Our wafer plant moves 200 mm silicon wafers between tools, and dust on the way spoils them.
We need a sealed carrying pod for one cassette, whose floor a tool's load port releases and lowers (a SMIF pod).

Positions are in mm from the pod's centre: x to the right, y to the back.

1. Volume: 5,000 a year.
2. Contents: one SEMI E1 cassette, 203 mm high, 1.9 kg full, open to the back. Its 25 wafers span 152.4 mm, the lowest 25.4 mm above the floor. Take its bottom crossbar, along x, as 12.7 mm wide. It must be located and held down.
3. Wafers must stay in their slots during carrying. Whatever holds them must not scrape them as the floor drops, and must then clear their rims by 5 mm, without power.
4. Port, to SEMI E19.4: the pod stands between guides 283.16 x 292.7 mm, with inside corners of up to R22.22. The floor must stay within 261.86 x 271.42 mm, R13.08. Clamps need a 10 mm flat along the left and right edges.
5. Port pins, working figures to be confirmed: three for 6.5 mm holes at (-100, 66), (100, 66) and (0, -120); two drive pins for 4 mm holes, 26 mm apart about the centre, which make a quarter turn. Closing may take 1.69 N·m at most, opening 0.28 N·m at least. The pod must not seat when turned half round.
6. It must keep particles out, also when carried full. There is no pressure difference.
7. People lift it by both sides, and robots with a fork. One side alone must take the full pod with a factor of three. Empty mass: 3 kg at most.
8. Storage opening: 340 wide, 330 deep, 290 mm high.
9. Use at 18 to 25 °C. The upper part is washed in deionised water and dried at up to 60 °C; the floor is wiped.
10. Wafers must be visible from outside. Static charge must drain from the cassette to the port. No grease near the wafers.
11. The top must accept a robot flange later: six 4.2 mm tapping screws, in two rows 92 mm apart, 45 mm between screws.

# The design

### What the port and the cassette fix

The port sets the plan. The skirt is 282.6 x 292 mm with R22.5 corners, and the door is 261 x 270.6 mm with R13 corners. The height follows from the contents. The door's deck lies 19 mm above the port and the cassette's top at 19 + 203 = 222 mm. The roof's underside is at 249.7 mm, which leaves room for something that holds the cassette down.

The loads, with 2.59 kg allowed for the empty pod and 0.87 kg of that for the door:

- Full pod: (2.59 + 1.9) x 9.81 = 44 N. I use 45 N.
- Door and cassette hanging on the latch: (0.87 + 1.9) x 9.81 = 27 N, plus the seal and the hold-down.

### The choices that shape the pod

| Question | Option | Result |
|---|---|---|
| Seal | Solid rubber cord | At an assumed 0.5 N/mm round 985 mm it needs about 490 N. The latch would then take about 3.4 N·m; the port gives 1.69 |
| | **Bending lip** | About 0.04 N/mm x 985 mm = 39 N |
| Latch | Fingers that wedge as they slide out | Simple, but they rub on the dome's ledges under load at every closing |
| | **Slide out first, press down second** | More pieces, but the long stroke is unloaded |
| Wafer stop | Fixed pad on the dome's wall | Wafers scrape along it as the cassette descends |
| | **Pad on swinging links, carried by the door** | Follows the wafers down while it backs away |
| Door | Flat 3.5 mm deck alone | 27 N spread over 277 mm sags it about 3.3 mm (E = 2.4 GPa), more than the lip can follow |
| | **Two plates screwed together, the upper one ribbed** | Stiff, and the latch is shut in between them |

### A latch that slides first and presses second

The drive pins turn a 78 mm cam through 90 degrees. Over 40 degrees, two spiral tracks push two latch plates outward by about 9 mm. Their four forked fingers enter pockets in the skirt with more than 1 mm of air above the ledges. Over the next 36 degrees, ramps lift the plates' tails. Each plate rocks 3.3 degrees on knuckles under the deck, and its fingers come down on the ledges and draw the door up.

The lever helps the port. The ramp acts 82 mm from the knuckle, the ledge at most 30.4 mm. Closing works against about 50 N of seal and hold-down, or 25 N a plate, so each ramp carries 25 x 30.4/82 = 9.3 N. The steepest part of the ramp rises 12.5 mm per radian. With friction of 0.2 at 29 mm radius, two ramps take 2 x 9.3 x (12.5 + 5.8) = 340 N·mm. Detents and the other rubbing faces add to this; I estimate 0.7 to 0.9 N·m in all.

The last 8 degrees of the ramps are flat, so load on the fingers cannot turn the cam back. Two leaf springs hold it at each end of travel.

### A seal that follows a sagging door

A narrow edge under the dome's flange bends the gasket's 1.3 mm lip by 1.4 mm. The gasket's 2.5 mm foot is pressed into a 2.1 mm groove. Ribs 12 mm deep under the deck, and screws near the cam as well as round the rim, make the two door plates bend as one. I still expect the squeeze to fall to about 0.6 mm midway along a side when a full pod is carried. Every screw boss in the dome is blind, and O-rings close the four screw holes in the deck.

### Wafers held without scraping

Two equal links, 14 mm between axes and 96 mm apart in height, carry an upright retainer on a frame at the back wall. A small wheel at its foot stands on the door. As the door drops, the retainer drops with it, so its edges do not move up or down against the wafers while the links swing it back. Over the 50 degree swing it withdraws 14 x (cos 20° - cos 70°) = 8.4 mm. The links never reach dead centre, so its own weight brings it back.

Closed, its edges run 1.5 mm past the wafers' rims. Half of that takes up play and half bends the retainer's springy wings.

### Locating the cassette

The crossbar drops into a 13.0 mm slot between two guides on the deck. A bowed strip under the roof is bent back 3 mm by the cassette's top and presses it down with an estimated 10 N.

### Dome and handles

The dome has 3.5 mm walls and a flange that the port clamps. Four notched corners hold the handle bosses, so the handles stay close to the body. Each handle has a 21 mm ledge for fingers or a fork. Lifted by one ledge, a handle bar sees 45 x 238/4 = 2,680 N·mm, about 6 MPa. A boss sees 45 x 27/2 = 608 N·mm, about 9 MPa at its narrower top.

### Pieces, materials and moulds

At 5,000 sets a year, with tracks, snap seats and blind bosses throughout, moulding suits every made piece. A vacuum-formed dome would need its bosses and latch ledges added afterwards.

| Piece | Material | Process and what it asks |
|---|---|---|
| Dome | Clear PC | Injection; even wall, draft, two slides for the latch pockets |
| Handles (2) | Black PC | Injection; cored ends |
| Handle caps (4) | TPE | Injection |
| Retainer, its frame | Clear PC | Injection; slides form the snap seats; no parting line on the wafer edges |
| Links (2), wheel | PEEK ESD | Hot-tool injection; round journals |
| Hold-down | PFA | Injection; even strip |
| Door plates, guides | PC ESD | Injection; everything along the pull |
| Cam | Acetal | Injection; tracks from one side, ramps from the other |
| Latch plates (2) | PBT-GF30 | Injection; stepped parting |
| Cam rollers (2), detent springs (2) | PEEK | Hot-tool injection |
| Gasket | FKM | Compression moulding; flash kept off the sealing face |

The rollers keep glass fibre out of the cam's tracks.

Bought: twenty 2.9 x 13 and four 4.2 x 16 stainless tapping screws, two M5 x 14 PEEK screws and six FKM O-rings.

### Order of assembly

1. Lay the cam, detents, latch plates and rollers on the lower plate.
2. Screw the guides to the upper plate over their O-rings.
3. Set the upper plate on the lower one, drive sixteen screws from below and press in the gasket.
4. Press the hold-down into the dome.
5. Snap the links into the frame, the wheel into the retainer and the retainer onto the links, and screw the frame into the dome over its O-rings.
6. Fit the handles, screws and caps.
7. Set the dome on the unlatched door and latch it.

### Check against the brief

| Need | Verdict |
|---|---|
| 1. 5,000 a year | Met: at most 20,000 of any moulded piece, which leaves 6 minutes for each in 2,000 working hours |
| 2. Cassette located and held | Located front to back: met, 0.3 mm play on the crossbar. Sideways fit between the cassette's rails, and hold-down force: to be tested |
| 3. Wafers held, 5 mm clearance | Clearance met: 6.5 mm, or 5.8 mm with the wafers 0.75 mm toward the retainer, and 5.5 mm with the pivots' play as well. Holding force, about 9 N estimated, return by its own weight and freedom from scraping: to be tested |
| 4. Port outlines and clamp flat | Flat: met, 11.5 mm against 10. Outlines met as drawn: 282.6 x 292 mm in 283.16 x 292.7, door 261 x 270.6 mm in 261.86 x 271.42. The skirt has only 0.56 mm to spare across, so the dome's drawing must hold tolerance and warp within that |
| 5. Pins, torque, one way round | Holes and one-way seating met on the working figures: holes of 6.5 and 4 mm, and a pod turned half round sets closed plate on the three pins. Closing torque: to be tested against 1.69 N·m. Opening torque, 0.28 N·m at least: still to be worked out from the detents, then tested |
| 6. Particles | To be tested, above all midway along the sides of a full pod |
| 7. Lifting, mass | Mass met at 2.59 kg of the 3 kg. Strength to be tested at 135 N; under single load the fingers work at about 11 MPa (19 N x 17.4 mm on a 22.5 x 2.8 mm section), the handle at 6 MPa and its bosses at 9 MPa |
| 8. Storage opening | Met: 302 x 292 x 254 mm over the handles, in 340 x 330 x 290 mm |
| 9. Temperature, washing | To be tested |
| 10. Visible, static, no grease | Visible: met, through clear dome, frame and retainer. Greaseless: met, every joint runs dry. Resistance to the port: to be tested |
| 11. Robot flange | Met: six blind bosses with 3.7 mm holes 6.7 mm deep, in rows 92 mm apart at 45 mm pitch |

Weak spots, of which the first and last are still open:

- The carried seal has little reserve. Creep may take its squeeze midway along a side to 0.5 mm. If a full pod lets particles in there, the door must be made stiffer or the lip bent further.
- The door has open drive slots, so it can be wiped but never immersed.
- The gasket, hold-down and retainer with its wheel should be renewed yearly.
- The pin positions and crossbar width need confirming before the door moulds are cut.

design.py (build123d, millimetres) builds the pieces and their assembly, and ends with product, the parts list, where each made piece names the folder of its shop programs. Its other words: bodies: what moves as one, the first standing still; joins: how the copies of a body hold; joints: a tree, each at 0 in the pose drawn; after: joints that move first; holds_by: the pair that keeps a setting, or hand, or load; flexible: thin and springy; stops: copies that meet at the end of a range; loops: pins that close a linkage; followers: pushed along until they touch; order: each copy with the way it comes from, and how far; show: about six seconds of the product at work; comes_out: pulls right out; pushed: stays until it is moved on; bends: pressed aside as the other moves; carries: the load of its use; yearly: how many are made in a year; spec: the ratings, loads, sizes and flows of such a product; turn: leaves its place by turning; aside: pushed off its place meanwhile. Part 1 of 2:

FILE: design.py
"""200 mm SMIF wafer pod: a clear dome latched on a door, shut and empty. The wafer retainer stands at the +y wall."""
from math import atan, cos, degrees, radians, sin, tan

from build123d import *


DRAFT, FINE_DRAFT = 1, 0.6
PLAY = 0.3  # between moulded pieces that run
PRESS = 0.06  # a pressed shank over its bore; its ring or ribs stand out further
RIB = 2

# Dome; names that end in _X or _Y count from the centre
BASE_X, BASE_Y, BASE_R = 141.3, 146, 22.5  # SEMI E19.4 port guides: 283.16 x 292.7 at least, with inside corners of up to R22.22
HEIGHT, WALL, DOME_DRAFT = 254, 3.5, 0.75
FLANGE_Z, SKIRT_WALL = 19.5, 3.2
BODY_X, BODY_Y, BODY_R = 126.5, 131, 20
NOTCH_X, NOTCH_Y, NOTCH_R, SHOULDER_R, SHELF_Z = 103.5, 111, 5, 9, 152
WELL_X, WELL_Y, WELL_Z = 107, 112, 141.5
PANEL_X, PANEL_Y, PANEL_Z, BAND_Y, BAND_RISE = 72.5, 58, 253.2, 121, 1.5
ROOF_FALL, SIDE_RUN, END_RUN, EAVE_R = 6.5, 67.5, 106, 5
GATE_PAD_D = 22
ROOF_BOSS_PITCH, ROOF_BOSS_D, ROOF_BOSS_Z = (92, 45), 9, 244
EAVE_BOSS_Y, EAVE_BOSS_D, EAVE_BOSS_Z, EAVE_PAD_Z = 117, 11, 234, 250
FRAME_BOSS_Y, FRAME_BOSS_D = 110, 12  # ahead of the links, so that a straight driver passes them
SKIRT_RIB_T, SKIRT_RIB_W, LEAD_Z, LEAD_ANGLE = 2.4, 8.4, 6, 40
END_RIBS_X, SIDE_RIBS_Y = (-107, -32, 32, 107), (-114, -67, 0, 67, 114)
GUSSET_X, GUSSET_Z = 61.5, 40
LATCH_X, PRONG_PITCH = 64.5, 14.5
POCKET_W, POCKET_H, LEDGE_Z = 10, 9, 7.5
KEY_X, KEY_Y, KEY_D, KEY_HOLE_D = 124, 128.5, 3.5, 5.5  # keying pins at the two far corners

# Seal
SEAL_X, SEAL_Y, SEAL_R = BODY_X - WALL / 2, BODY_Y - WALL / 2, BODY_R - WALL / 2
GROOVE_Z, GROOVE_AT, GROOVE_W = 15, -5, 2.1  # names that end in _AT count outward from the sealing edge
CHANNEL_W, CHANNEL_AT, LAND_Z = 6.6, 0.5, 17.2
HUMP_IN_AT, HUMP_OUT_AT = -8, 5.3
GASKET_H, LIP_T, LIP_AT, GASKET_FOOT, BARB_Z = 4, 1.3, 1.8, 2.5, 0.8
SQUEEZE = 1.4  # by which the sealing edge bends the lip; about 0.6 is left midway along a side of a loaded pod that is carried

# Door
DOOR_X, DOOR_Y, DOOR_R = 130.5, 135.3, 13  # SEMI E19.4 port door: 261.86 x 271.42 at least, R13.08
DOOR_H, DOOR_GAP = 19, 0.5
DECK_Z, RIM_WALL, LOWER_T, THIN = 15.5, 3, 3, 2.5
LABELS = [(102, 81, 26, 66), (84, -101, 62, 24)]  # x, y, length, width
DEEP_RIB_X, CROSS_RIB_Y, HUB_SCREW_X = (88, 112), 40, 30
DOOR_SCREWS = [(a * x, b * y) for x, y in ((112, 112), (112, CROSS_RIB_Y), (30, 117.5), (HUB_SCREW_X, CROSS_RIB_Y)) for a in (-1, 1) for b in (-1, 1)]
SCREW_SEAT_Z, SCREW_BOSS_Z, SCREW_HOLE_Z, SCREW_CUP_D = 3.2, 6.2, 16.9, 11.5
REGISTER_HOLES, REGISTER_D, REGISTER_LENGTH, REGISTER_DEPTH = [(-100, 66), (100, 66), (0, -120)], 6.5, 7.5, 8  # for the registration pins of a SEMI E19.4 port; sizes and places assumed
DRIVE_R, DRIVE_D, COLLAR_D = 13, 4, 8  # for the latch pins of a SEMI E19.4 port; sizes and places assumed

# Two-stage latch: the cam slides the fingers out clear of the dome's ledges, then lifts the tails and so rocks the fingers down on them
CAM_R, CAM_Z, CAM_T, CAM_PIVOT_D = 39, 3.5, 3, 10
CAM_TURN, DWELL, RAMP_TURN, PAUSE, SPIRAL_TURN, OVERRUN = 90, 8, 36, 3, 40, 12
TRACK_R, TRACK_W, STROKE, LIFT, RAMP_T = 32, 3.4, 9, 5, 2.5
ROLLER_D, ROLLER_L, ROLLER_HEAD_D, ROLLER_HEAD_T, EYE_D, EYE_BORE = 3, 6, 5, 1, 6, 3.2
KEEPER_Y, KEEPER_Z = 26.5, 12.2
CAM_TOP, RAMP_R = CAM_Z + CAM_T, TRACK_R - (TRACK_W + RAMP_T) / 2 - 0.1
LATCH_T, LATCH_RIB, TAIL_W, FINGER_L = 2.8, 2.4, 22, 36
PRONG_W, PRONG_L, PRONG_TIP_Y, PRONG_NOSE = 8, 9.5, 143, 0.8
FINGER_W, LATCH_TOP, WINDOW_Z = PRONG_PITCH + PRONG_W, DECK_Z - PLAY, GROOVE_Z - THIN
TONGUE_Y, RISER_Y, TAIL_Y, FULCRUM_Y, FINGER_RIB_Y = 38, 50, 67, 111, 124
KNUCKLE_R, KEEL_Z, BEAD_R, TONGUE_Z = 1.1, 6.5, 1.5, LATCH_TOP - LATCH_T
TAIL_REST_Z = 4  # a released tail falls on its rail, just clear of the cam
ROCK = degrees(atan((LEDGE_Z - TAIL_REST_Z) / (FULCRUM_Y - RISER_Y)))
ZIGZAG_KNEE, FINGER_RIBS = (33, 82), [(56, 97), (72, 107)]  # the ribs: x, and y where they begin
KEEL_RAIL, TAIL_RAIL, FINGER_FENCE, TAIL_FENCE, FENCE_Z = (106, 18), (47, 14), (118, 12), (53, 9), 10.5  # y of the middle, length
DETENT_X, DETENT_SPAN, DETENT_T, DETENT_H, DETENT_PIN_D, DETENT_Z = 45, 36, 1.6, 7, 3, 3.3
NOSE_R, DETENT_DEPTH, DETENT_PRELOAD, DETENT_SPREAD = 2.5, 1, 0.5, 0.8

# A SEMI E1 200 mm cassette stands with its two rails on the deck, astride the guides; its crossbar is taken as 12.7 wide
CASSETTE_H, BAR_W, BAR_PLAY = 203, 12.7, 0.3
SLOT_Y = (BAR_W + BAR_PLAY) / 2

# Cassette guides
LONG_GUIDE_Y, LONG_GUIDE, LONG_SCREW_PITCH = 34, (116, 14, 12.5), 76
SHORT_GUIDE_Y, SHORT_GUIDE, SHORT_SCREW_PITCH = -28, (86, 16, 14), 52
GUIDE_WALL, GUIDE_CHAMFER = 2.2, 2
LONG_FACE, SHORT_FACE, CREST = (96, 2.5), (68, 6), (76, 4)  # raised faces toward the front, and the rib on the short guide
FOOT_X, FOOT_W, FOOT_H, EAR_X, EAR_W = 47, 13, 4, 56, 12
STOP_X, STOP_T = 26, 3

# Handles, both alike
HANDLE_X, HANDLE_Z, HANDLE_H, HANDLE_T, HANDLE_BEND_Y = 130, 154, 26.5, 4, 114.5
HANDLE_BOSS_X, HANDLE_BOSS_Y, HANDLE_END_D = 113.5, 119, 15
HANDLE_BORE_D = 9.4
WING_REACH, WING_ROOT, WING_TIP, WING_T, WING_SLOT_X, WING_BEVEL = 21, 150, 122, 3.5, 137, (5, 1.2)
CAP_D, CAP_T, PLUG_LENGTH, PLUG_RING = 12.5, 1.2, 3, 0.3

# Wafer retainer
WAFER_D, WAFER_Y = 200, -3  # SEMI M1 wafers in the cassette
FRAME_Y, FRAME_T, EAR_T = 121.5, 2.5, 2.8
EAR_DRAFT, FRAME_LEAN = 0.5, 0.3  # the dome's seats slope by both, so that the screws spring the stand-off pins against the wall
RAIL_IN, RAIL_OUT, LUG_T = 62, 71, 4
CROSSBAR_FROM, CROSSBAR_TO, BRACE, FRAME_KNEE, FRAME_NECK_X = 104, 122, (6, 12), 205, 55
FRAME_TAB = [(49, 196), (54, 176), (54, 157), (45, 157), (45, 176), (37, 190), (37, FRAME_KNEE)]
PIVOT_Y, PIVOT_Z, LINK_PITCH, JOURNAL_D, JOURNAL_X = 118.5, 75, 96, 4, 76
LINK_LENGTH, LINK_T, LINK_DROOP, LINK_SWING, OVERTRAVEL = 14, 3, 20, 50, 5
LINK_NOSE_X, LINK_END_W, SPUR_X, SPUR_W, HEEL_H = 16, 5.5, 64.4, 2.6, 3
THRUST_D, THRUST_T = 5.4, 1.2
PIN_Y, PIN_Z = PIVOT_Y - LINK_LENGTH * cos(radians(LINK_DROOP)), PIVOT_Z - LINK_LENGTH * sin(radians(LINK_DROOP))
RETAINER_X, RETAINER_T, RETAINER_BACK, EDGE_X = 25, 2, 4.3, 32.5
OVERSTROKE = 1.5  # of the edges past the wafers' rims: half takes up the play, half bends the wings
MAIN_WINDOW, SIDE_WINDOW, FOOT_WINDOW, SIDE_WINDOW_X, TOP_GAP, FORK_W = (42, 60), (8, 24), (10, 10), 14, 30, 27
EDGE_BOTTOM, EDGE_TOP = 34, 211  # the wafers lie from 44.4 to 196.8
CLIP_X, CLIP_T, JAW_T, LUG_JAW_T = 5.5, 4, 1.2, 1.3  # the clips' longer jaws are under half as stiff as the frame's, so the retainer pulls off first
BARB, JAW_REACH, SLIT_W = 0.3, 1.4, 1
WHEEL_D, WHEEL_W, TREAD_W, AXLE_D, AXLE_X = 9, 10, 3.2, 3, 10
WHEEL_Z = DOOR_H + WHEEL_D / 2

HOLD_Y, HOLD_X, HOLD_Z, HOLD_W, HOLD_T, HOLD_FLAT_X = -88, 90, 227, 14, 3, 15
HOLD_PRELOAD = 3  # by which the top of a cassette bends it back
HOLD_BOW = HOLD_Z - DOOR_H - CASSETTE_H + HOLD_PRELOAD
POST_D, POST_LENGTH, POST_SEAT_Z, POST_RIB = 6, 8, 236.5, 0.25

# Screws and their holes
SMALL_PILOT, SMALL_CLEAR, LARGE_PILOT, LARGE_CLEAR = 2.55, 3.3, 3.7, 4.6
FRAME_SCREW_D, THREAD_DEPTH = 5, 12.5
GUIDE_RING_D, RING_CORD, RING_SEAT, RING_ROOM = 3, 1.5, 1.1, 0.8

UP = (Align.CENTER, Align.CENTER, Align.MIN)
CUT = Mode.SUBTRACT


def drafted(sketch, start, end, draft=DRAFT, mode=Mode.ADD):
    """Extrudes a sketch from height start to height end, up or down, narrowing as it goes."""
    solids = [Solid.extrude_taper(face, (0, 0, abs(end - start)), draft) for face in sketch.faces()]
    add([Pos(0, 0, start) * (s if end > start else s.mirror(Plane.XY)) for s in solids], mode=mode)


def block(length, width, start, end, radius=0, draft=DRAFT, mode=Mode.ADD):
    """A drafted pad, rib or pocket."""
    with BuildSketch(mode=Mode.PRIVATE) as plan:
        RectangleRounded(length, width, radius) if radius else Rectangle(length, width)
    drafted(plan.sketch, start, end, draft, mode)


def boss(d, start, end, draft=DRAFT, mode=Mode.ADD):
    """A drafted boss or recess."""
    height, plane = abs(end - start), Plane((0, 0, start), z_dir=(0, 0, end - start))
    add(Solid.make_cone(d / 2, d / 2 - height * tan(radians(draft)), height, plane), mode=mode)


def pin(d, start, end, mode=Mode.ADD):
    """A straight pin or pin hole."""
    add(Solid.make_cylinder(d / 2, abs(end - start), Plane.XY.offset(min(start, end))), mode=mode)


def slot(length, width):
    with BuildSketch(mode=Mode.PRIVATE) as plan:
        SlotOverall(length, width)
    return plan.sketch


def seal_outline(offset):
    """The line of the seal, grown by offset."""
    with BuildSketch(mode=Mode.PRIVATE) as plan:
        RectangleRounded(2 * (SEAL_X + offset), 2 * (SEAL_Y + offset), SEAL_R + offset)
    return plan.sketch


def seal_ring(at, width, start, end, draft=FINE_DRAFT):
    """A band along the seal whose two sides close in from start to end."""
    with BuildPart(mode=Mode.PRIVATE) as ring:
        drafted(seal_outline(at + width / 2), start, end, draft)
        drafted(seal_outline(at - width / 2 + abs(end - start) * tan(radians(draft))), end, start, draft, CUT)
    return ring.part


def hipped_roof(top):
    """All that lies under a flat panel with four slopes."""
    with BuildPart(mode=Mode.PRIVATE) as roof:
        with BuildSketch(Plane.XY.offset(top)):
            RectangleRounded(2 * PANEL_X, 2 * PANEL_Y, 4)
        with BuildSketch(Plane.XY.offset(top - ROOF_FALL)):
            RectangleRounded(2 * (PANEL_X + SIDE_RUN), 2 * (PANEL_Y + END_RUN), 10)
        loft(ruled=True)
        extrude(roof.faces().sort_by(Axis.Z)[0], top - ROOF_FALL)
    return roof.part


def dome_form(inset):
    """The dome above its flange: the outside at inset 0, the room at inset WALL."""
    with BuildPart(mode=Mode.PRIVATE) as form:
        with BuildSketch(Plane.XY.offset(FLANGE_Z)) as plan:  # notched corners take the handles
            RectangleRounded(2 * (BODY_X - inset), 2 * (NOTCH_Y - inset), SHOULDER_R - inset)
            RectangleRounded(2 * (NOTCH_X - inset), 2 * (BODY_Y - inset), SHOULDER_R - inset)
            fillet(plan.vertices().sort_by_distance((0, 0, 0))[:4], NOTCH_R + inset)
        extrude(amount=HEIGHT, taper=DOME_DRAFT)
        add(hipped_roof(PANEL_Z - BAND_RISE - inset), mode=Mode.INTERSECT)
        walls = form.faces().filter_by(lambda face: abs(face.normal_at().Z) < 0.1)
        fillet(walls.edges().filter_by_position(Axis.Z, EAVE_BOSS_Z, HEIGHT), EAVE_R - inset)
        with BuildPart():  # raised band across the roof
            block(2 * (PANEL_X + WALL - inset), 2 * (BAND_Y + WALL - inset), EAVE_BOSS_Z + 5, HEIGHT, 8 - inset, draft=15)
            add(hipped_roof(PANEL_Z - inset), mode=Mode.INTERSECT)
        block(2 * (BODY_X - inset), 2 * (BODY_Y - inset), FLANGE_Z, SHELF_Z - inset, BODY_R - inset, DOME_DRAFT)
        with GridLocations(2 * (WELL_X + BODY_R), 2 * (WELL_Y + BODY_R), 2, 2):
            block(2 * (BODY_R + inset), 2 * (BODY_R + inset), SHELF_Z - inset, WELL_Z - inset, NOTCH_R + inset, mode=CUT)
        if not inset:
            fillet(form.edges().filter_by_position(Axis.Z, WELL_Z - 0.1, WELL_Z + 0.1).filter_by(lambda e: abs(e.center().X) > HANDLE_BOSS_X and abs(e.center().Y) > HANDLE_BOSS_Y), 2)
    return form.part


def latch_pocket():
    """One window in the +y skirt, open to the outside; a prong rests on its floor."""
    with BuildPart(mode=Mode.PRIVATE) as pocket:
        with BuildSketch(Plane.XZ.offset(-DOOR_Y - DOOR_GAP)):
            with Locations((0, LEDGE_Z + POCKET_H / 2)):
                RectangleRounded(POCKET_W, POCKET_H, 0.8)
        extrude(amount=1)
        extrude(pocket.faces().sort_by(Axis.Y)[-1], amount=BASE_Y - DOOR_Y, taper=-FINE_DRAFT)
    return pocket.part


def prong_places():
    return [(side * LATCH_X + k * PRONG_PITCH / 2, 0) for side in (-1, 1) for k in (-1, 1)]


def make_dome():
    flange_top, roof_under = FLANGE_Z + WALL, PANEL_Z - WALL
    ear_seat = EAVE_BOSS_Z - (FRAME_Y - FRAME_BOSS_Y) * tan(radians(EAR_DRAFT))
    rib_x, rib_y = DOOR_X + DOOR_GAP + SKIRT_RIB_W / 2, DOOR_Y + DOOR_GAP + SKIRT_RIB_W / 2
    with BuildPart() as dome:
        block(2 * BASE_X, 2 * BASE_Y, 0, flange_top, BASE_R)
        fillet(dome.edges().group_by(Axis.Z)[-1], 3)
        add(dome_form(0))
        block(2 * (BASE_X - SKIRT_WALL), 2 * (BASE_Y - SKIRT_WALL), 0, FLANGE_Z, BASE_R - SKIRT_WALL, mode=CUT)
        add(dome_form(WALL), mode=CUT)
        add(seal_ring(0, 2, FLANGE_Z, GROOVE_Z + GASKET_H - SQUEEZE, 15))  # sealing edge

        # Ribs in the skirt centre the door
        with Locations([(x, side * rib_y) for x in END_RIBS_X for side in (-1, 1)]):
            block(SKIRT_RIB_T, SKIRT_RIB_W, FLANGE_Z, 1)
        with Locations([(side * rib_x, y) for y in SIDE_RIBS_Y for side in (-1, 1)]):
            block(SKIRT_RIB_W, SKIRT_RIB_T, FLANGE_Z, 1)

        # Four double latch pockets, cored from above, and a gusset over each
        with GridLocations(2 * LATCH_X, 2 * rib_y, 2, 2):
            block(PRONG_PITCH + POCKET_W + 6, SKIRT_RIB_W, FLANGE_Z, LEDGE_Z - 3)
            block(PRONG_PITCH + POCKET_W, 5, flange_top, flange_top - 3, 1, draft=3, mode=CUT)
        lead = DOOR_GAP + LEAD_Z * tan(radians(LEAD_ANGLE))  # ribs and pockets are bevelled and lead the door in
        block(2 * (DOOR_X + lead), 2 * (DOOR_Y + lead), 0, LEAD_Z + 1, BASE_R, LEAD_ANGLE, CUT)
        with PolarLocations(0, 2), Locations(prong_places()):
            add(latch_pocket(), mode=CUT)
        with GridLocations(2 * GUSSET_X, 2 * (BODY_Y + 1), 2, 2):
            block(3.5, 5.5, flange_top, GUSSET_Z)
        with GridLocations(2 * KEY_X, 0, 2, 1), Locations((0, KEY_Y)):
            pin(KEY_HOLE_D, FLANGE_Z, flange_top, CUT)

        # Blind bosses for the handles, each tied to two walls
        with GridLocations(2 * (WELL_X + 1), 2 * HANDLE_BOSS_Y, 2, 2):
            block(4, THIN, WELL_Z, SHELF_Z - 0.5)
        with GridLocations(2 * HANDLE_BOSS_X, 2 * (WELL_Y + 1.5), 2, 2):
            block(THIN, 5, WELL_Z, SHELF_Z - 0.5)
        with GridLocations(2 * HANDLE_BOSS_X, 2 * HANDLE_BOSS_Y, 2, 2):
            boss(9.5, WELL_Z, HANDLE_Z)
            boss(LARGE_PILOT, HANDLE_Z, WELL_Z - 0.8, FINE_DRAFT, CUT)

        # Gate pad, and six blind bosses for a robot flange
        for z, mode in ((PANEL_Z, Mode.ADD), (roof_under, CUT)):
            with Locations((0, 0, z)):
                Cone(GATE_PAD_D / 2, GATE_PAD_D / 4, HEIGHT - PANEL_Z, align=UP, mode=mode)
        with GridLocations(ROOF_BOSS_PITCH[0], 0, 2, 1):
            block(RIB, 2 * ROOF_BOSS_PITCH[1], roof_under, ROOF_BOSS_Z + 2)
        with GridLocations(*ROOF_BOSS_PITCH, 2, 3):
            boss(ROOF_BOSS_D, roof_under, ROOF_BOSS_Z)
            boss(LARGE_PILOT, PANEL_Z, ROOF_BOSS_Z + THIN, FINE_DRAFT, CUT)

        # Four bosses at the eaves: the near two take a card holder, the far two the retainer frame
        with GridLocations(2 * PANEL_X, 0, 2, 1):
            with Locations((0, -EAVE_BOSS_Y - 6.5)):
                block(RIB, 5, EAVE_PAD_Z - 5, EAVE_BOSS_Z + 1)
            with Locations((0, -EAVE_BOSS_Y)):
                boss(EAVE_BOSS_D, EAVE_PAD_Z - WALL, EAVE_BOSS_Z)
                boss(EAVE_BOSS_D - 0.5, EAVE_PAD_Z - WALL, EAVE_PAD_Z, draft=5)
                boss(LARGE_CLEAR, EAVE_PAD_Z, EAVE_BOSS_Z + 3, FINE_DRAFT, CUT)
            with Locations((0, (FRAME_BOSS_Y + BODY_Y) / 2)):
                block(RIB, BODY_Y - FRAME_BOSS_Y - 10, EAVE_PAD_Z - WALL, EAVE_BOSS_Z + 1)
            with Locations((0, FRAME_BOSS_Y)):
                boss(FRAME_BOSS_D, EAVE_PAD_Z - THIN, ear_seat - 1)
                with Locations(Location((0, 0, ear_seat), (EAR_DRAFT + FRAME_LEAN, 0, 0))):  # sloping seat for the frame's ear
                    pin(FRAME_BOSS_D, 0, -2, CUT)
                pin(FRAME_SCREW_D, EAVE_BOSS_Z, EAVE_BOSS_Z + THREAD_DEPTH, CUT)
                pin(FRAME_SCREW_D + 2 * RING_CORD + RING_ROOM, ear_seat - 1, EAVE_BOSS_Z + RING_SEAT, CUT)
        with Locations((0, FRAME_Y - PLAY - RIB / 2)):  # with the wall, this rib makes a slot for the frame's edge
            block(80, RIB, EAVE_PAD_Z - WALL, EAVE_BOSS_Z + 3)

        # Bosses for the hold-down
        with GridLocations(2 * HOLD_X, 0, 2, 1), Locations((0, HOLD_Y)):
            boss(POST_D + 5, roof_under - 2, POST_SEAT_Z)
            pin(POST_D, POST_SEAT_Z, POST_SEAT_Z + POST_LENGTH + 1, CUT)
    return dome.part


def make_handle():
    """The -x handle, standing on z = 0."""
    end, end_r = Vector(-HANDLE_BOSS_X, HANDLE_BOSS_Y), HANDLE_END_D / 2
    elbow = Vector(-HANDLE_X + HANDLE_T / 2, HANDLE_BEND_Y - 1)
    knuckle = end + Vector(end_r - HANDLE_T / 2 - 0.3, 0).rotate(Axis.Z, 125)
    with BuildPart() as handle:
        with BuildSketch() as plan:
            with BuildLine():
                FilletPolyline((knuckle.X, -knuckle.Y), (elbow.X, -elbow.Y), elbow, knuckle, radius=4)
                offset(amount=HANDLE_T / 2)
            make_face()
        extrude(amount=HANDLE_H, taper=FINE_DRAFT)
        with Locations(end, (end.X, -end.Y)):
            boss(HANDLE_END_D, 0, HANDLE_H, FINE_DRAFT)
        fillet(handle.faces().sort_by(Axis.Z)[-1].edges(), 0.8)

        # Ledge for fingers or a robot's fork, with a centring notch and a slot
        with BuildSketch(mode=Mode.PRIVATE) as wing:
            with Locations((-HANDLE_X, 0)):
                Polygon((1, WING_ROOT / 2), (0, WING_ROOT / 2), (-WING_REACH, WING_TIP / 2), (-WING_REACH, 6), (4 - WING_REACH, 2),
                        (4 - WING_REACH, -2), (-WING_REACH, -6), (-WING_REACH, -WING_TIP / 2), (0, -WING_ROOT / 2), (1, -WING_ROOT / 2), align=None)
            fillet(wing.vertices().group_by(Axis.X)[0], 3)
        drafted(wing.sketch, 0, WING_T)
        with BuildSketch(Plane.XZ), Locations((-HANDLE_X - WING_REACH, WING_T)):
            Polygon((0, 0), (0, -WING_BEVEL[1]), (WING_BEVEL[0], 0), align=None)
        extrude(amount=WING_ROOT / 2, both=True, mode=CUT)
        with Locations((-WING_SLOT_X, 0)):
            block(8, 5, WING_T, 0, 2.4, mode=CUT)

        with Locations(end, (end.X, -end.Y)):
            pin(HANDLE_BORE_D, HANDLE_H, HANDLE_H - PLUG_LENGTH, CUT)
            boss(HANDLE_BORE_D, HANDLE_H - PLUG_LENGTH, WALL, FINE_DRAFT, CUT)
            pin(LARGE_CLEAR, WALL, 0, CUT)
    return handle.part


def make_handle_cap():
    """A soft plug; the ring on its shank grips the bore and keeps wash water out"""
    tip = 0.2 - PLUG_LENGTH
    with BuildPart() as cap:
        pin(CAP_D, 0, CAP_T)
        fillet(cap.edges().sort_by(Axis.Z)[-1], 0.6)
        pin(HANDLE_BORE_D + PRESS, 0, tip)
        with Locations((0, 0, tip / 2)):
            Torus(HANDLE_BORE_D / 2 + PLUG_RING - 0.8, 0.8)
        chamfer(cap.edges().sort_by(Axis.Z)[0], 0.3)
        boss(HANDLE_BORE_D - 3, tip, 0, mode=CUT)
    return cap.part


def finger_windows():
    """Four notches in the door's rim"""
    with BuildPart(mode=Mode.PRIVATE) as windows:
        with GridLocations(2 * LATCH_X, 2 * DOOR_Y, 2, 2):
            block(FINGER_W + 1.5, 10, 0, WINDOW_Z)
    return windows.part


def make_upper_plate():
    rib_end_x, rib_z = DOOR_X - RIM_WALL / 2, LOWER_T + PLAY
    with BuildPart() as plate:
        block(2 * DOOR_X, 2 * DOOR_Y, 0, GROOVE_Z, DOOR_R, FINE_DRAFT)
        drafted(seal_outline(HUMP_OUT_AT), GROOVE_Z, DOOR_H)
        block(2 * (DOOR_X - RIM_WALL), 2 * (DOOR_Y - RIM_WALL), 0, WINDOW_Z, DOOR_R - RIM_WALL, FINE_DRAFT, CUT)
        drafted(seal_outline(HUMP_IN_AT), WINDOW_Z, DECK_Z, 3, CUT)
        add(finger_windows(), mode=CUT)

        # Deep ribs stiffen the deck, low ones keep the detents down
        with Locations([(side * x, 0) for x in DEEP_RIB_X for side in (-1, 1)]):
            block(THIN, 2 * (DOOR_Y - RIM_WALL / 2), GROOVE_Z - 0.5, rib_z, draft=FINE_DRAFT)
            block(THIN, 2 * SEAL_Y, DECK_Z, GROOVE_Z - 0.5, draft=FINE_DRAFT)
        with GridLocations(HUB_SCREW_X + rib_end_x, 2 * CROSS_RIB_Y, 2, 2):
            block(rib_end_x - HUB_SCREW_X, THIN, GROOVE_Z - 0.5, rib_z, draft=FINE_DRAFT)
        with GridLocations(HUB_SCREW_X + SEAL_X, 2 * CROSS_RIB_Y, 2, 2):
            block(SEAL_X - HUB_SCREW_X, THIN, DECK_Z, GROOVE_Z - 0.5, draft=FINE_DRAFT)
        with GridLocations(2 * DETENT_X, 0, 2, 1):
            block(RIB, 2 * CROSS_RIB_Y, DECK_Z, DETENT_Z + DETENT_H + PLAY)
        block(2 * DEEP_RIB_X[1], RIB, DECK_Z, KEEPER_Z)
        block(RIB, 2 * KEEPER_Y, DECK_Z, KEEPER_Z)  # keeps the rollers in their tracks when an unlatched door is turned over
        with GridLocations(0, 2 * TRACK_R, 1, 2):
            boss(ROLLER_HEAD_D + 2, DECK_Z, DECK_Z + ROLLER_HEAD_T, mode=CUT)
        boss(CAM_PIVOT_D + 5, DECK_Z, CAM_TOP + PLAY)
        boss(CAM_PIVOT_D + 2 * PLAY, CAM_TOP + PLAY, DECK_Z, FINE_DRAFT, CUT)
        with Locations(DOOR_SCREWS):
            boss(SCREW_CUP_D + 2 * PLAY, LOWER_T, SCREW_BOSS_Z, mode=CUT)
            boss(6.5, DECK_Z, SCREW_BOSS_Z)
            boss(SMALL_PILOT, SCREW_BOSS_Z, SCREW_HOLE_Z, FINE_DRAFT, CUT)

        # A narrow groove grips the gasket's foot; its lip bends over a low land into the open channel
        add(seal_ring(GROOVE_AT, GROOVE_W, DOOR_H, GROOVE_Z), mode=CUT)
        add(seal_ring(CHANNEL_AT, CHANNEL_W, DOOR_H, GROOVE_Z), mode=CUT)
        add(seal_ring(GROOVE_AT + GROOVE_W, 2 * GROOVE_W, DOOR_H, LAND_Z), mode=CUT)
        for x, y, length, width in LABELS:
            with Locations((x, y)):
                block(length, width, DOOR_H, DOOR_H - 0.4, 6, mode=CUT)
        with GridLocations(2 * KEY_X, 0, 2, 1), Locations((0, KEY_Y)):
            boss(KEY_D, GROOVE_Z, FLANGE_Z + 2.8)
        chamfer(plate.edges().group_by(Axis.Z)[-1], 0.8)
        with Locations(guide_screws()):  # the only holes inside the seal, each closed by an O-ring
            pin(SMALL_CLEAR, DECK_Z, DOOR_H, CUT)
            pin(GUIDE_RING_D + 2 * RING_CORD + RING_ROOM, DOOR_H - RING_SEAT, DOOR_H, CUT)
    return plate.part


def guide_screws():
    return [(side * pitch / 2, y) for pitch, y in ((LONG_SCREW_PITCH, LONG_GUIDE_Y), (SHORT_SCREW_PITCH, SHORT_GUIDE_Y)) for side in (-1, 1)]


def make_lower_plate():
    """Sits on the port door, and holds the whole latch in place before the upper plate goes on"""
    inset, beside = RIM_WALL + 0.3, PLAY + RIB / 2
    with BuildPart() as plate:
        block(2 * (DOOR_X - inset), 2 * (DOOR_Y - inset), 0, LOWER_T, DOOR_R - inset)
        with GridLocations(2 * LATCH_X, 2 * (DOOR_Y - 2.5), 2, 2):  # sills of the finger windows
            block(FINGER_W + 0.9, 5, 0, LOWER_T)
        with GridLocations(2 * LATCH_X, 2 * (DOOR_Y - 2), 2, 2):
            block(FINGER_W, THIN, LOWER_T, LEDGE_Z - 0.5)

        # Rails carry the latch plates, fences guide them
        for x, (y, length), top in ((LATCH_X, KEEL_RAIL, KEEL_Z - 0.2), (TAIL_W / 4, TAIL_RAIL, TAIL_REST_Z),
                                    (LATCH_X + FINGER_W / 2 + beside, FINGER_FENCE, FENCE_Z), (TAIL_W / 2 + beside, TAIL_FENCE, FENCE_Z)):
            with GridLocations(2 * x, 2 * y, 2, 2):
                block(RIB, length, LOWER_T, top, draft=FINE_DRAFT)

        # Thrust ring and pivot of the cam, slots for its drive collars, pins for the detents
        pin(2 * (DRIVE_R + 7), LOWER_T, CAM_Z)
        pin(2 * (DRIVE_R + 5), LOWER_T, CAM_Z, CUT)
        pin(CAM_PIVOT_D, LOWER_T, CAM_TOP)
        boss(CAM_PIVOT_D, CAM_TOP, FENCE_Z + 1, 8)
        boss(CAM_PIVOT_D - 4, FENCE_Z + 1, LOWER_T, mode=CUT)
        with BuildSketch():
            short = degrees(2 * PLAY / DRIVE_R)  # so that the slots' ends stop the cam's collars
            for start in (0, 180):
                with BuildLine(mode=Mode.PRIVATE):
                    sweep_of_collar = CenterArc((0, 0), DRIVE_R, start + short, CAM_TURN - 2 * short)
                SlotArc(sweep_of_collar, COLLAR_D + 4 * PLAY)
        extrude(amount=LOWER_T, mode=CUT)
        with GridLocations(2 * DETENT_X, DETENT_SPAN, 2, 2):
            pin(DETENT_PIN_D + 2 * DETENT_T, LOWER_T, DETENT_Z)
            boss(DETENT_PIN_D, DETENT_Z, DETENT_Z + DETENT_H, FINE_DRAFT)

        # The registration holes are oblong toward the centre, so that shrinkage neither binds nor shifts the door
        for hole in REGISTER_HOLES:
            with Locations(Location(hole, Vector(1, 0).get_signed_angle(Vector(hole), Vector(0, 0, 1)))):
                for grow, start, end, draft, mode in ((2 * THIN, LOWER_T, REGISTER_DEPTH + THIN, DRAFT, Mode.ADD), (0, 0, REGISTER_DEPTH, FINE_DRAFT, CUT), (2, 0, 1.2, 45, CUT)):
                    drafted(slot(REGISTER_LENGTH + grow, REGISTER_D + grow), start, end, draft, mode)
        with Locations(DOOR_SCREWS):
            boss(SCREW_CUP_D, LOWER_T, SCREW_BOSS_Z)
            boss(6.8, 0, SCREW_SEAT_Z, mode=CUT)
            pin(SMALL_CLEAR, SCREW_SEAT_Z, SCREW_BOSS_Z, CUT)
    return plate.part


def polar(radius, angle):
    return radius * cos(radians(angle)), radius * sin(radians(angle))


def cam_ramp(radius, lift):
    """A wall beside the +y track. It rises as a quarter of a sine wave, so that it flattens as the load grows."""
    with BuildPart(mode=Mode.PRIVATE) as ramp:
        for turn in range(-4, RAMP_TURN + 2 * DWELL + 1, 4):
            top = CAM_T + lift * sin(radians(90 * min(turn / RAMP_TURN, 1)))
            with BuildSketch(Plane.XZ.rotated((0, 0, 90 - DWELL - RAMP_TURN + turn))), Locations((radius, 1)):
                Trapezoid(RAMP_T, top - 1, 90 - DRAFT, align=(Align.CENTER, Align.MIN))
        loft()
    return ramp.part


def make_cam():
    """Drawn latched, with each roller between the tops of its ramps"""
    run_out, fall, mouth = DWELL + RAMP_TURN + PAUSE, STROKE + PLAY / 2, 0.5 - CAM_Z
    with BuildPart() as cam:
        pin(2 * CAM_R, 0, CAM_T)
        with PolarLocations(0, 2):  # the inner ramp lifts the tail, the lower outer one keeps its roller in the track
            add([cam_ramp(RAMP_R, LIFT), cam_ramp(2 * TRACK_R - RAMP_R, LIFT - 0.6)])
        with BuildSketch():
            Circle(CAM_PIVOT_D / 2 + PLAY)
            for side in (90, 270):
                with BuildLine(mode=Mode.PRIVATE):
                    extended = CenterArc((0, 0), TRACK_R, side - run_out, run_out + OVERRUN)
                    spiral = ThreePointArc(*(polar(TRACK_R - fall * k, side - run_out - SPIRAL_TURN * k) for k in (0, 0.5, 1)))
                    released = CenterArc((0, 0), TRACK_R - fall, side - run_out - SPIRAL_TURN, -PAUSE - OVERRUN)
                for track in (extended, spiral, released):
                    SlotArc(track, TRACK_W)
            with PolarLocations(CAM_R - DETENT_DEPTH + NOSE_R + 0.5, 360 // CAM_TURN):  # notches for the detents
                Circle(NOSE_R + 0.5)
        extrude(amount=CAM_T, mode=CUT)
        with PolarLocations(DRIVE_R, 2):  # collars take the port's drive pins
            pin(COLLAR_D, 0, LOWER_T / 2 - CAM_Z)
            boss(COLLAR_D, LOWER_T / 2 - CAM_Z, mouth, 10)
            pin(DRIVE_D, CAM_T, mouth, CUT)
            boss(DRIVE_D + 1.4, mouth, mouth + 0.8, 45, CUT)
    return cam.part


def mirrored(half):
    """A plan from the corners of its +x half."""
    with BuildSketch(mode=Mode.PRIVATE) as plan:
        Polygon(*half, *[(-x, y) for x, y in reversed(half) if x], align=None)
    return plan.sketch


def latch_underside():
    """Along a latch plate: the tongue, the step down to the web, and the prongs' bevelled noses."""
    return [(0, TONGUE_Z), (RISER_Y + 0.1, TONGUE_Z), (RISER_Y + 0.4, LEDGE_Z), (PRONG_TIP_Y - 2 * PRONG_NOSE, LEDGE_Z), (PRONG_TIP_Y, LEDGE_Z + PRONG_NOSE)]


def make_latch_plate():
    """The +y plate, latched: a ribbed lever whose knuckles carry the door"""
    outer, web_top, bar = LATCH_X + FINGER_W / 2, LEDGE_Z + LATCH_T, LATCH_RIB / 2
    frame = mirrored([(TAIL_W / 2, RISER_Y), (TAIL_W / 2, TAIL_Y), (outer - 1, FULCRUM_Y - 4), (outer - 1, FULCRUM_Y + bar)])
    with BuildPart() as plate:
        with GridLocations(2 * LATCH_X, 0, 2, 1):  # forked fingers
            with Locations((0, PRONG_TIP_Y - FINGER_L / 2)):
                block(FINGER_W, FINGER_L, LEDGE_Z, web_top, 1.5, FINE_DRAFT)
            with Locations((0, PRONG_TIP_Y)):
                block(PRONG_PITCH - PRONG_W, 2 * PRONG_L, web_top, LEDGE_Z, 1.5, FINE_DRAFT, CUT)

        # A closed web with a rib all round, a zigzag rib on each side against twisting, and two ribs that run out on each finger
        drafted(frame, LEDGE_Z, LATCH_TOP, FINE_DRAFT)
        with BuildSketch(mode=Mode.PRIVATE) as bays:
            add(offset(frame, -LATCH_RIB, mode=Mode.PRIVATE))
            with BuildLine():
                Polyline((TAIL_W / 2 - bar, TAIL_Y), (TAIL_W / 2 - bar, FULCRUM_Y), ZIGZAG_KNEE, (FINGER_RIBS[0][0], FULCRUM_Y))
                mirror(about=Plane.YZ)
            trace(line_width=LATCH_RIB, mode=CUT)
            fillet(bays.vertices(), 0.8)
        drafted(bays.sketch, LATCH_TOP, web_top, FINE_DRAFT, CUT)
        for x, start in FINGER_RIBS:
            with GridLocations(2 * x, 0, 2, 1), Locations((0, (start + FINGER_RIB_Y) / 2)):
                block(LATCH_RIB, FINGER_RIB_Y - start, web_top, LATCH_TOP, draft=FINE_DRAFT)
        with BuildSketch(Plane.YZ):
            Polygon((FULCRUM_Y + LATCH_RIB, LATCH_TOP), (FINGER_RIB_Y, web_top + 0.5), (FINGER_RIB_Y, LATCH_TOP), align=None)
            Polygon(*latch_underside(), (PRONG_TIP_Y, 0), (0, 0), align=None)
        extrude(amount=outer, both=True, mode=CUT)

        # It rocks on a knuckle under the deck, and slides on a keel
        for z in (DECK_Z - KNUCKLE_R, KEEL_Z + KNUCKLE_R):
            with GridLocations(2 * LATCH_X, 0, 2, 1), Locations((0, FULCRUM_Y, z)):
                Cylinder(KNUCKLE_R, FINGER_W - 4, rotation=(0, 90, 0))

        # The raised tongue has an eye for the roller, and a bead that rides on the ramp
        drafted(mirrored([(BEAD_R + 0.1, RAMP_R - RAMP_T / 2), (EYE_D / 2 - 0.3, TONGUE_Y), (TAIL_W / 2 - 0.5, RISER_Y + bar)]), TONGUE_Z, LATCH_TOP, FINE_DRAFT)
        with Locations((0, RAMP_R, CAM_TOP + LIFT + BEAD_R)):
            Cylinder(BEAD_R, RAMP_T - 0.2, rotation=(90, 0, 0))
        with Locations((0, TRACK_R)):
            boss(EYE_D, TONGUE_Z, LATCH_TOP)
            pin(EYE_BORE, TONGUE_Z, LATCH_TOP, CUT)
    return plate.part


def make_roller():
    """Hangs by its head, free to turn in the tongue's eye, so that no glass fibre rubs in the cam's track"""
    with BuildPart() as roller:
        boss(ROLLER_HEAD_D, 0, ROLLER_HEAD_T)
        boss(ROLLER_D, 0, -ROLLER_L, FINE_DRAFT)
        chamfer(roller.edges().sort_by(Axis.Z)[0], 0.3)
    return roller.part


def make_detent():
    """A leaf, free on two pins and shut in between the plates, whose nose drops into the cam's notches"""
    bend_r, reach = NOSE_R - DETENT_T / 2, DETENT_X - CAM_R + DETENT_DEPTH + DETENT_PRELOAD
    apex = reach - NOSE_R + bend_r / sin(radians(40))
    flank = apex * tan(radians(40))
    with BuildPart() as detent:
        with BuildSketch():
            with BuildLine():
                FilletPolyline((0, -DETENT_SPAN / 2), (0, -flank), (-apex, 0), (0, flank), (0, DETENT_SPAN / 2), radius=bend_r)
                offset(amount=DETENT_T / 2)
            make_face()
        extrude(amount=DETENT_H, taper=FINE_DRAFT)
        eye, bore = DETENT_PIN_D + 2 * DETENT_T, DETENT_PIN_D + PLAY
        with GridLocations(0, DETENT_SPAN, 1, 2), Locations(Rot(0, 0, 90)):  # oblong eyes let the leaf lengthen as it is pressed flat
            drafted(slot(eye + DETENT_SPREAD, eye), 0, DETENT_H, FINE_DRAFT)
            add(extrude(slot(bore + DETENT_SPREAD, bore), DETENT_H, mode=Mode.PRIVATE), mode=CUT)
    return detent.part


def make_gasket():
    """Of 55 Shore A, drawn free. Its solid barbed foot is rolled into the groove, and the sealing edge bends its lip with about 0.04 N a mm"""
    back, lip_z = GROOVE_AT - GROOVE_W / 2 - 0.05, GASKET_H - LIP_T
    with BuildPart() as gasket:
        add(seal_ring(GROOVE_AT, GASKET_FOOT, BARB_Z, 0, 30))
        add(seal_ring(GROOVE_AT, GASKET_FOOT, BARB_Z, lip_z, 5))
        add(seal_ring((back + LIP_AT) / 2, LIP_AT - back, lip_z, GASKET_H, 5))
    return gasket.part


def chamfered(length, width, height, radius, edge):
    """A bar with rounded corners and a chamfered top that leads the cassette in."""
    with BuildPart(mode=Mode.PRIVATE) as bar:
        block(length, width, 0, height, radius)
        chamfer(bar.edges().group_by(Axis.Z)[-1], edge)
    return bar.part


def guide_bar(length, width, height, face_length, proud, screw_pitch):
    """A bar with a raised face, hollow from below round two screw bosses."""
    top, face_width = height - GUIDE_WALL, proud + 6
    add(chamfered(length, width, height, 5, GUIDE_CHAMFER))
    with Locations((0, (face_width - width) / 2 - proud)):
        add(chamfered(face_length, face_width, height - 1, 2, 0.8))
        block(face_length - 2 * GUIDE_WALL, face_width - 2 * GUIDE_WALL, 0, top - 1, mode=CUT)
    block(length - 2 * GUIDE_WALL, width - 2 * GUIDE_WALL, 0, top, 2.8, mode=CUT)
    with GridLocations(screw_pitch, 0, 2, 1):
        boss(7.5, top, 0, FINE_DRAFT)
        with Locations((0, -proud / 2)):
            block(RIB, width + proud - GUIDE_WALL, top, 1)
        boss(SMALL_PILOT, 0, top, FINE_DRAFT, CUT)


def make_long_guide():
    """Its ends stand between the cassette's rails, and its feet end at the crossbar's far face."""
    reach = LONG_GUIDE_Y - SLOT_Y
    with BuildPart() as guide:
        with GridLocations(2 * FOOT_X, 0, 2, 1), Locations((0, -reach / 2)):
            add(chamfered(FOOT_W, reach, FOOT_H, 3, 1))
        guide_bar(*LONG_GUIDE, *LONG_FACE, LONG_SCREW_PITCH)
    return guide.part


def make_short_guide():
    _, width, height = SHORT_GUIDE
    reach = -SHORT_GUIDE_Y - SLOT_Y
    with BuildPart() as guide:
        with GridLocations(2 * STOP_X, 0, 2, 1), Locations((0, reach / 2)):  # two sloping stops lead the crossbar in and take the retainer's push
            block(STOP_T, reach, 0, height - GUIDE_CHAMFER)
        with BuildSketch(Plane.YZ):
            Polygon((reach, FOOT_H), (reach, height), (width / 2, height), align=None)
        extrude(amount=EAR_X, both=True, mode=CUT)
        add(chamfered(2 * EAR_X, EAR_W, FOOT_H, 4, 1))
        guide_bar(*SHORT_GUIDE, *SHORT_FACE, SHORT_SCREW_PITCH)
        block(*CREST, height, height + 1, 1, draft=20)
    return guide.part


def snap_seat(d, mouth, depth):
    """The section of a seat that a journal snaps into: bore, narrow mouth toward +z or -z, lead-in, and two slits that free the jaws down to the plate at depth."""
    bore, gap, lip = (d + PLAY) / 2, d / 2 - BARB, d / 2 + JAW_REACH + 0.2
    with BuildSketch(Plane.YZ, mode=Mode.PRIVATE) as seat:
        Circle(bore)
        with Locations(Rot(0, 0, 90 - 90 * mouth)):
            Polygon((gap, 0), (gap, d / 2 - 0.3), (gap + 0.8, lip), (-gap - 0.8, lip), (-gap, d / 2 - 0.3), (-gap, 0), align=None)
            with GridLocations(2 * bore - SLIT_W, 0, 2, 1):
                Rectangle(SLIT_W, depth, align=(Align.CENTER, Align.MAX))
    return seat.sketch


def wall_inside(z):
    """Where the inside of the far wall is at height z."""
    return BODY_Y - WALL - (z - FLANGE_Z) * tan(radians(DOME_DRAFT))


def make_frame():
    """Lying on its back: y is the pod's height, and z = 0 the face toward the wafers."""
    foot, knee, neck, top = PIVOT_Z - 11, FRAME_KNEE, FRAME_NECK_X, EAVE_BOSS_Z + 7
    ear_z, pivot = FRAME_Y - FRAME_BOSS_Y, FRAME_Y - PIVOT_Y
    half = [(0, CROSSBAR_FROM), (RAIL_IN - BRACE[0], CROSSBAR_FROM), (RAIL_IN, CROSSBAR_FROM - BRACE[1]), (RAIL_IN, foot), (RAIL_OUT, foot),
            (RAIL_OUT, knee), (neck + 8, knee + 8), (neck + 8, EAVE_BOSS_Z), (neck, top), (0, top)]
    window = [(0, CROSSBAR_TO), (RAIL_IN - BRACE[0], CROSSBAR_TO), (RAIL_IN, CROSSBAR_TO + BRACE[1]), (RAIL_IN, FRAME_TAB[0][1]), *FRAME_TAB, (0, knee)]
    with BuildPart() as frame:
        with BuildSketch():
            Polygon(*half, align=None)
            Polygon(*window, align=None, mode=CUT)
        extrude(amount=-FRAME_T)
        fillet(frame.edges().filter_by(Axis.Z).filter_by(lambda e: 1 < e.center().X < RAIL_IN + 1 and foot < e.center().Y < knee + 1), 2.5)

        # Side flange, and the snap lugs for the links
        for low, high in ((PIVOT_Z + 7, PIVOT_Z + LINK_PITCH - 7), (PIVOT_Z + LINK_PITCH + 7, knee)):
            with Locations((RAIL_OUT - LUG_T / 2, (low + high) / 2)):
                block(RIB, high - low, 0, 4)
        with Locations([(RAIL_OUT - LUG_T / 2, PIVOT_Z + k * LINK_PITCH) for k in (0, 1)]):
            block(LUG_T, JOURNAL_D + PLAY + 2 * LUG_JAW_T, 0, pivot + JOURNAL_D / 2 + JAW_REACH, draft=FINE_DRAFT)
            with Locations((0, 0, pivot)):
                add(extrude(snap_seat(JOURNAL_D, 1, pivot), LUG_T, both=True, mode=Mode.PRIVATE), mode=CUT)

        # Ear that is screwed to the roof boss
        with Locations(((neck + PANEL_X + 6) / 2, EAVE_BOSS_Z - EAR_T / 2)):
            Box(PANEL_X + 6 - neck, EAR_T, FRAME_T, align=(Align.CENTER, Align.CENTER, Align.MAX))
            block(PANEL_X + 6 - neck, EAR_T, 0, ear_z + 6, draft=EAR_DRAFT)
        with Locations(Location((PANEL_X, EAVE_BOSS_Z, ear_z), (90, 0, 0))):
            pin(FRAME_SCREW_D + 0.4, -1, EAR_T + 1, CUT)

        # Stand-off pins beside both pivots pass the wafers' push to the wall
        for height in (foot + 4, foot + 4 + LINK_PITCH):
            with Locations(((RAIL_IN + RAIL_OUT) / 2, height)):
                boss(3, -FRAME_T, FRAME_Y - wall_inside(height), 5)
        mirror(about=Plane.YZ)
        with Locations((0, (CROSSBAR_FROM + CROSSBAR_TO) / 2)):
            block(2 * RAIL_OUT - LUG_T, 1.5, 0, 3)
    return frame.part


def make_link():
    """Lying flat, journals on the x axis, the retainer's pin toward -y."""
    shoulder, gap = RAIL_OUT - LUG_T - PLAY, CLIP_X + CLIP_T / 2 + PLAY
    half = [(LINK_NOSE_X, -LINK_LENGTH), (shoulder - 0.5, -LINK_END_W), (shoulder - 0.5, 0)]
    with BuildPart() as link:
        with BuildSketch():
            Polygon(*half, *[(-x, y) for x, y in reversed(half)], align=None)
            with Locations((0, -LINK_LENGTH)):
                Rectangle(2 * gap, 13, mode=CUT)
        extrude(amount=LINK_T / 2, both=True)
        Cylinder(JOURNAL_D / 2 + 0.2, 2 * shoulder, rotation=(0, 90, 0))
        with GridLocations(2 * shoulder - THRUST_T, 0, 2, 1):  # collars run against the frame's lugs
            Cylinder(THRUST_D / 2, THRUST_T, rotation=(0, 90, 0))
        Cylinder(JOURNAL_D / 2, 2 * JOURNAL_X, rotation=(0, 90, 0))
        chamfer(link.edges().filter_by(lambda e: abs(e.center().X) > JOURNAL_X - 0.1), 0.6)
        with Locations((0, -LINK_LENGTH)):
            Cylinder(JOURNAL_D / 2, 2 * LINK_NOSE_X + 4, rotation=(0, 90, 0))

        # A spur below and a heel above meet the frame at the two ends of the swing
        with GridLocations(2 * SPUR_X, 0, 2, 1), Locations((0, 2 - LINK_END_W)):
            block(SPUR_W, 3, 0, -6)
        with BuildSketch(Plane.YZ.offset(-SPUR_X), Plane.YZ.offset(SPUR_X)):
            Polygon((0, 0), (2, 0), (4.2, HEEL_H), (0, HEEL_H), align=None)
        extrude(amount=SPUR_W / 2, both=True)
        for droop in (LINK_DROOP + LINK_SWING, LINK_DROOP - OVERTRAVEL):
            to_frame = Vector(0, 1, 0).rotate(Axis.X, -droop)
            split(bisect_by=Plane(to_frame * (FRAME_Y - PIVOT_Y), z_dir=to_frame), keep=Keep.BOTTOM)
    return link.part


def retainer_midline():
    """Across the retainer: the flat back, and two springy wings whose round tips press on the wafers."""
    back = RETAINER_BACK + RETAINER_T / 2
    tip = PIN_Y - WAFER_Y + OVERSTROKE - ((WAFER_D / 2 + RETAINER_T / 2) ** 2 - EDGE_X ** 2) ** 0.5
    return [(-EDGE_X, tip), (-RETAINER_X, back), (RETAINER_X, back), (EDGE_X, tip)]


def retainer_clips():
    """Height, half spacing and journal of each pair of snap clips: on the two links, and for the wheel."""
    return [(0, CLIP_X, JOURNAL_D), (LINK_PITCH, CLIP_X, JOURNAL_D), (WHEEL_Z - PIN_Z, (WHEEL_W + CLIP_T) / 2 + 0.5, AXLE_D)]


def make_retainer():
    """Lying on its back, with the lower link's pin on the x axis and the wafers toward +z."""
    bottom, top, wheel = EDGE_BOTTOM - PIN_Z, EDGE_TOP - PIN_Z, WHEEL_Z - PIN_Z
    with BuildPart() as retainer:
        with BuildSketch(Plane.XZ):
            with BuildLine():
                FilletPolyline(*retainer_midline(), radius=3)
                offset(amount=RETAINER_T / 2)
            make_face()
        extrude(amount=top, both=True)
        with BuildSketch():
            with Locations((0, (top + bottom) / 2)):
                RectangleRounded(2 * EDGE_X + 4, top - bottom, 8)
            with Locations((0, bottom)):  # foot round the wheel
                RectangleRounded(FORK_W, 2 * (bottom - wheel + 3.5), 4)
            with Locations((0, wheel)):
                RectangleRounded(WHEEL_W + 1, WHEEL_D + 3, 1, mode=CUT)
            with Locations((0, top)):
                RectangleRounded(2 * RETAINER_X - 4, 2 * TOP_GAP, 2, mode=CUT)
            with Locations((0, LINK_PITCH / 2)):
                RectangleRounded(*MAIN_WINDOW, 2, mode=CUT)
            with Locations([(side * SIDE_WINDOW_X, k * LINK_PITCH - 2) for side in (-1, 1) for k in (0, 1)]):
                RectangleRounded(*SIDE_WINDOW, 2, mode=CUT)
            with Locations([(side * SIDE_WINDOW_X, bottom + 10) for side in (-1, 1)]):
                RectangleRounded(*FOOT_WINDOW, 2, mode=CUT)
        extrude(amount=20, mode=Mode.INTERSECT)

        # Clips on the back, and two ribs down to the wheel
        for height, x, d in retainer_clips():
            with Locations((0, height)):
                with GridLocations(2 * x, 0, 2, 1):
                    block(CLIP_T, d + PLAY + 2 * JAW_T, RETAINER_BACK, -d / 2 - JAW_REACH, draft=FINE_DRAFT)
                add(extrude(snap_seat(d, -1, RETAINER_BACK), AXLE_X, both=True, mode=Mode.PRIVATE), mode=CUT)
        with GridLocations(2 * CLIP_X, 0, 2, 1), Locations((0, bottom / 2 - 3)):
            block(RIB, -bottom - 8, RETAINER_BACK, RETAINER_BACK - 3)
    return retainer.part


def make_wheel():
    """Two treads on one axle, along x."""
    outer, inner, r = WHEEL_W / 2, WHEEL_W / 2 - TREAD_W, WHEEL_D / 2
    with BuildPart() as wheel:
        with BuildSketch() as section:
            Polygon((0, 0), (AXLE_X, 0), (AXLE_X, AXLE_D / 2), (outer, AXLE_D / 2), (outer - 0.2, r), (inner + 0.2, r), (inner, AXLE_D / 2), (0, AXLE_D / 2), align=None)
            fillet(section.vertices().group_by(Axis.Y)[-1], 0.6)
            mirror(about=Plane.YZ)
        revolve(axis=Axis.X)
    return wheel.part


def hold_down_midline():
    """Along the strip: two flat ends, and the bow between them."""
    half = [(HOLD_X + HOLD_W, HOLD_T / 2), (HOLD_X - HOLD_W, HOLD_T / 2), (HOLD_FLAT_X, HOLD_T / 2 - HOLD_BOW)]
    return [(-x, z) for x, z in half] + half[::-1]


def make_hold_down():
    """A bowed strip that presses the cassette on the door."""
    seat = POST_SEAT_Z - HOLD_Z
    with BuildPart() as strip:
        with BuildSketch(Plane.XZ):
            with BuildLine():
                FilletPolyline(*hold_down_midline(), radius=80)
                offset(amount=HOLD_T / 2)
            make_face()
        extrude(amount=HOLD_W, both=True)
        with BuildSketch():
            SlotCenterToCenter(2 * HOLD_X, HOLD_W)
        extrude(amount=2 * HOLD_BOW, both=True, mode=Mode.INTERSECT)
        with GridLocations(2 * HOLD_X, 0, 2, 1):
            boss(POST_D + 3, HOLD_T, seat)
            pin(POST_D + PRESS, seat, seat + POST_LENGTH)
        chamfer(strip.edges().group_by(Axis.Z)[-1], 0.6)
        with GridLocations(2 * HOLD_X, 0, 2, 1), PolarLocations(POST_D / 2 + POST_RIB - 0.5, 6):  # ribs that are crushed in the dome's bosses
            pin(1, seat, seat + POST_LENGTH - 2)
            boss(1, seat + POST_LENGTH - 2, seat + POST_LENGTH - 1, 20)
        with GridLocations(2 * HOLD_X, 0, 2, 1):  # sockets for the driving tool
            boss(3.2, 0, seat + POST_LENGTH - 2, mode=CUT)
    return strip.part

def pan_screw(d, length, head_d, head_h, point):
    """A cross-recess pan head screw; the head bears on z = 0."""
    with BuildPart() as screw:
        with BuildSketch(Plane.XZ) as section:
            Polygon((0, -length), (d / 2 - point / 2, -length), (d / 2, point - length), (d / 2, 0), (head_d / 2, 0), (head_d / 2, head_h), (0, head_h), align=None)
            fillet(section.vertices().group_by(Axis.X)[-1].sort_by(Axis.Y)[-1], head_h / 2)
        revolve(axis=Axis.Z)
        with Locations((0, 0, head_h)), PolarLocations(0, 2, angular_range=180):
            Box(head_d * 0.55, d / 4, head_h * 1.3, mode=CUT)
    return screw.part


def make_door_screw():
    return pan_screw(2.9, 13, 5.5, 2.4, 2.3)


def make_handle_screw():
    return pan_screw(4.2, 16, 8, 3.5, 3.4)


def make_frame_screw():
    return pan_screw(FRAME_SCREW_D, 14, 9.5, 3.7, 1.2)


def o_ring(bore):
    with BuildPart() as ring:
        Torus((bore + RING_CORD) / 2, RING_CORD / 2)
    return ring.part


def make_frame_ring():
    return o_ring(FRAME_SCREW_D)


def make_guide_ring():
    return o_ring(GUIDE_RING_D)
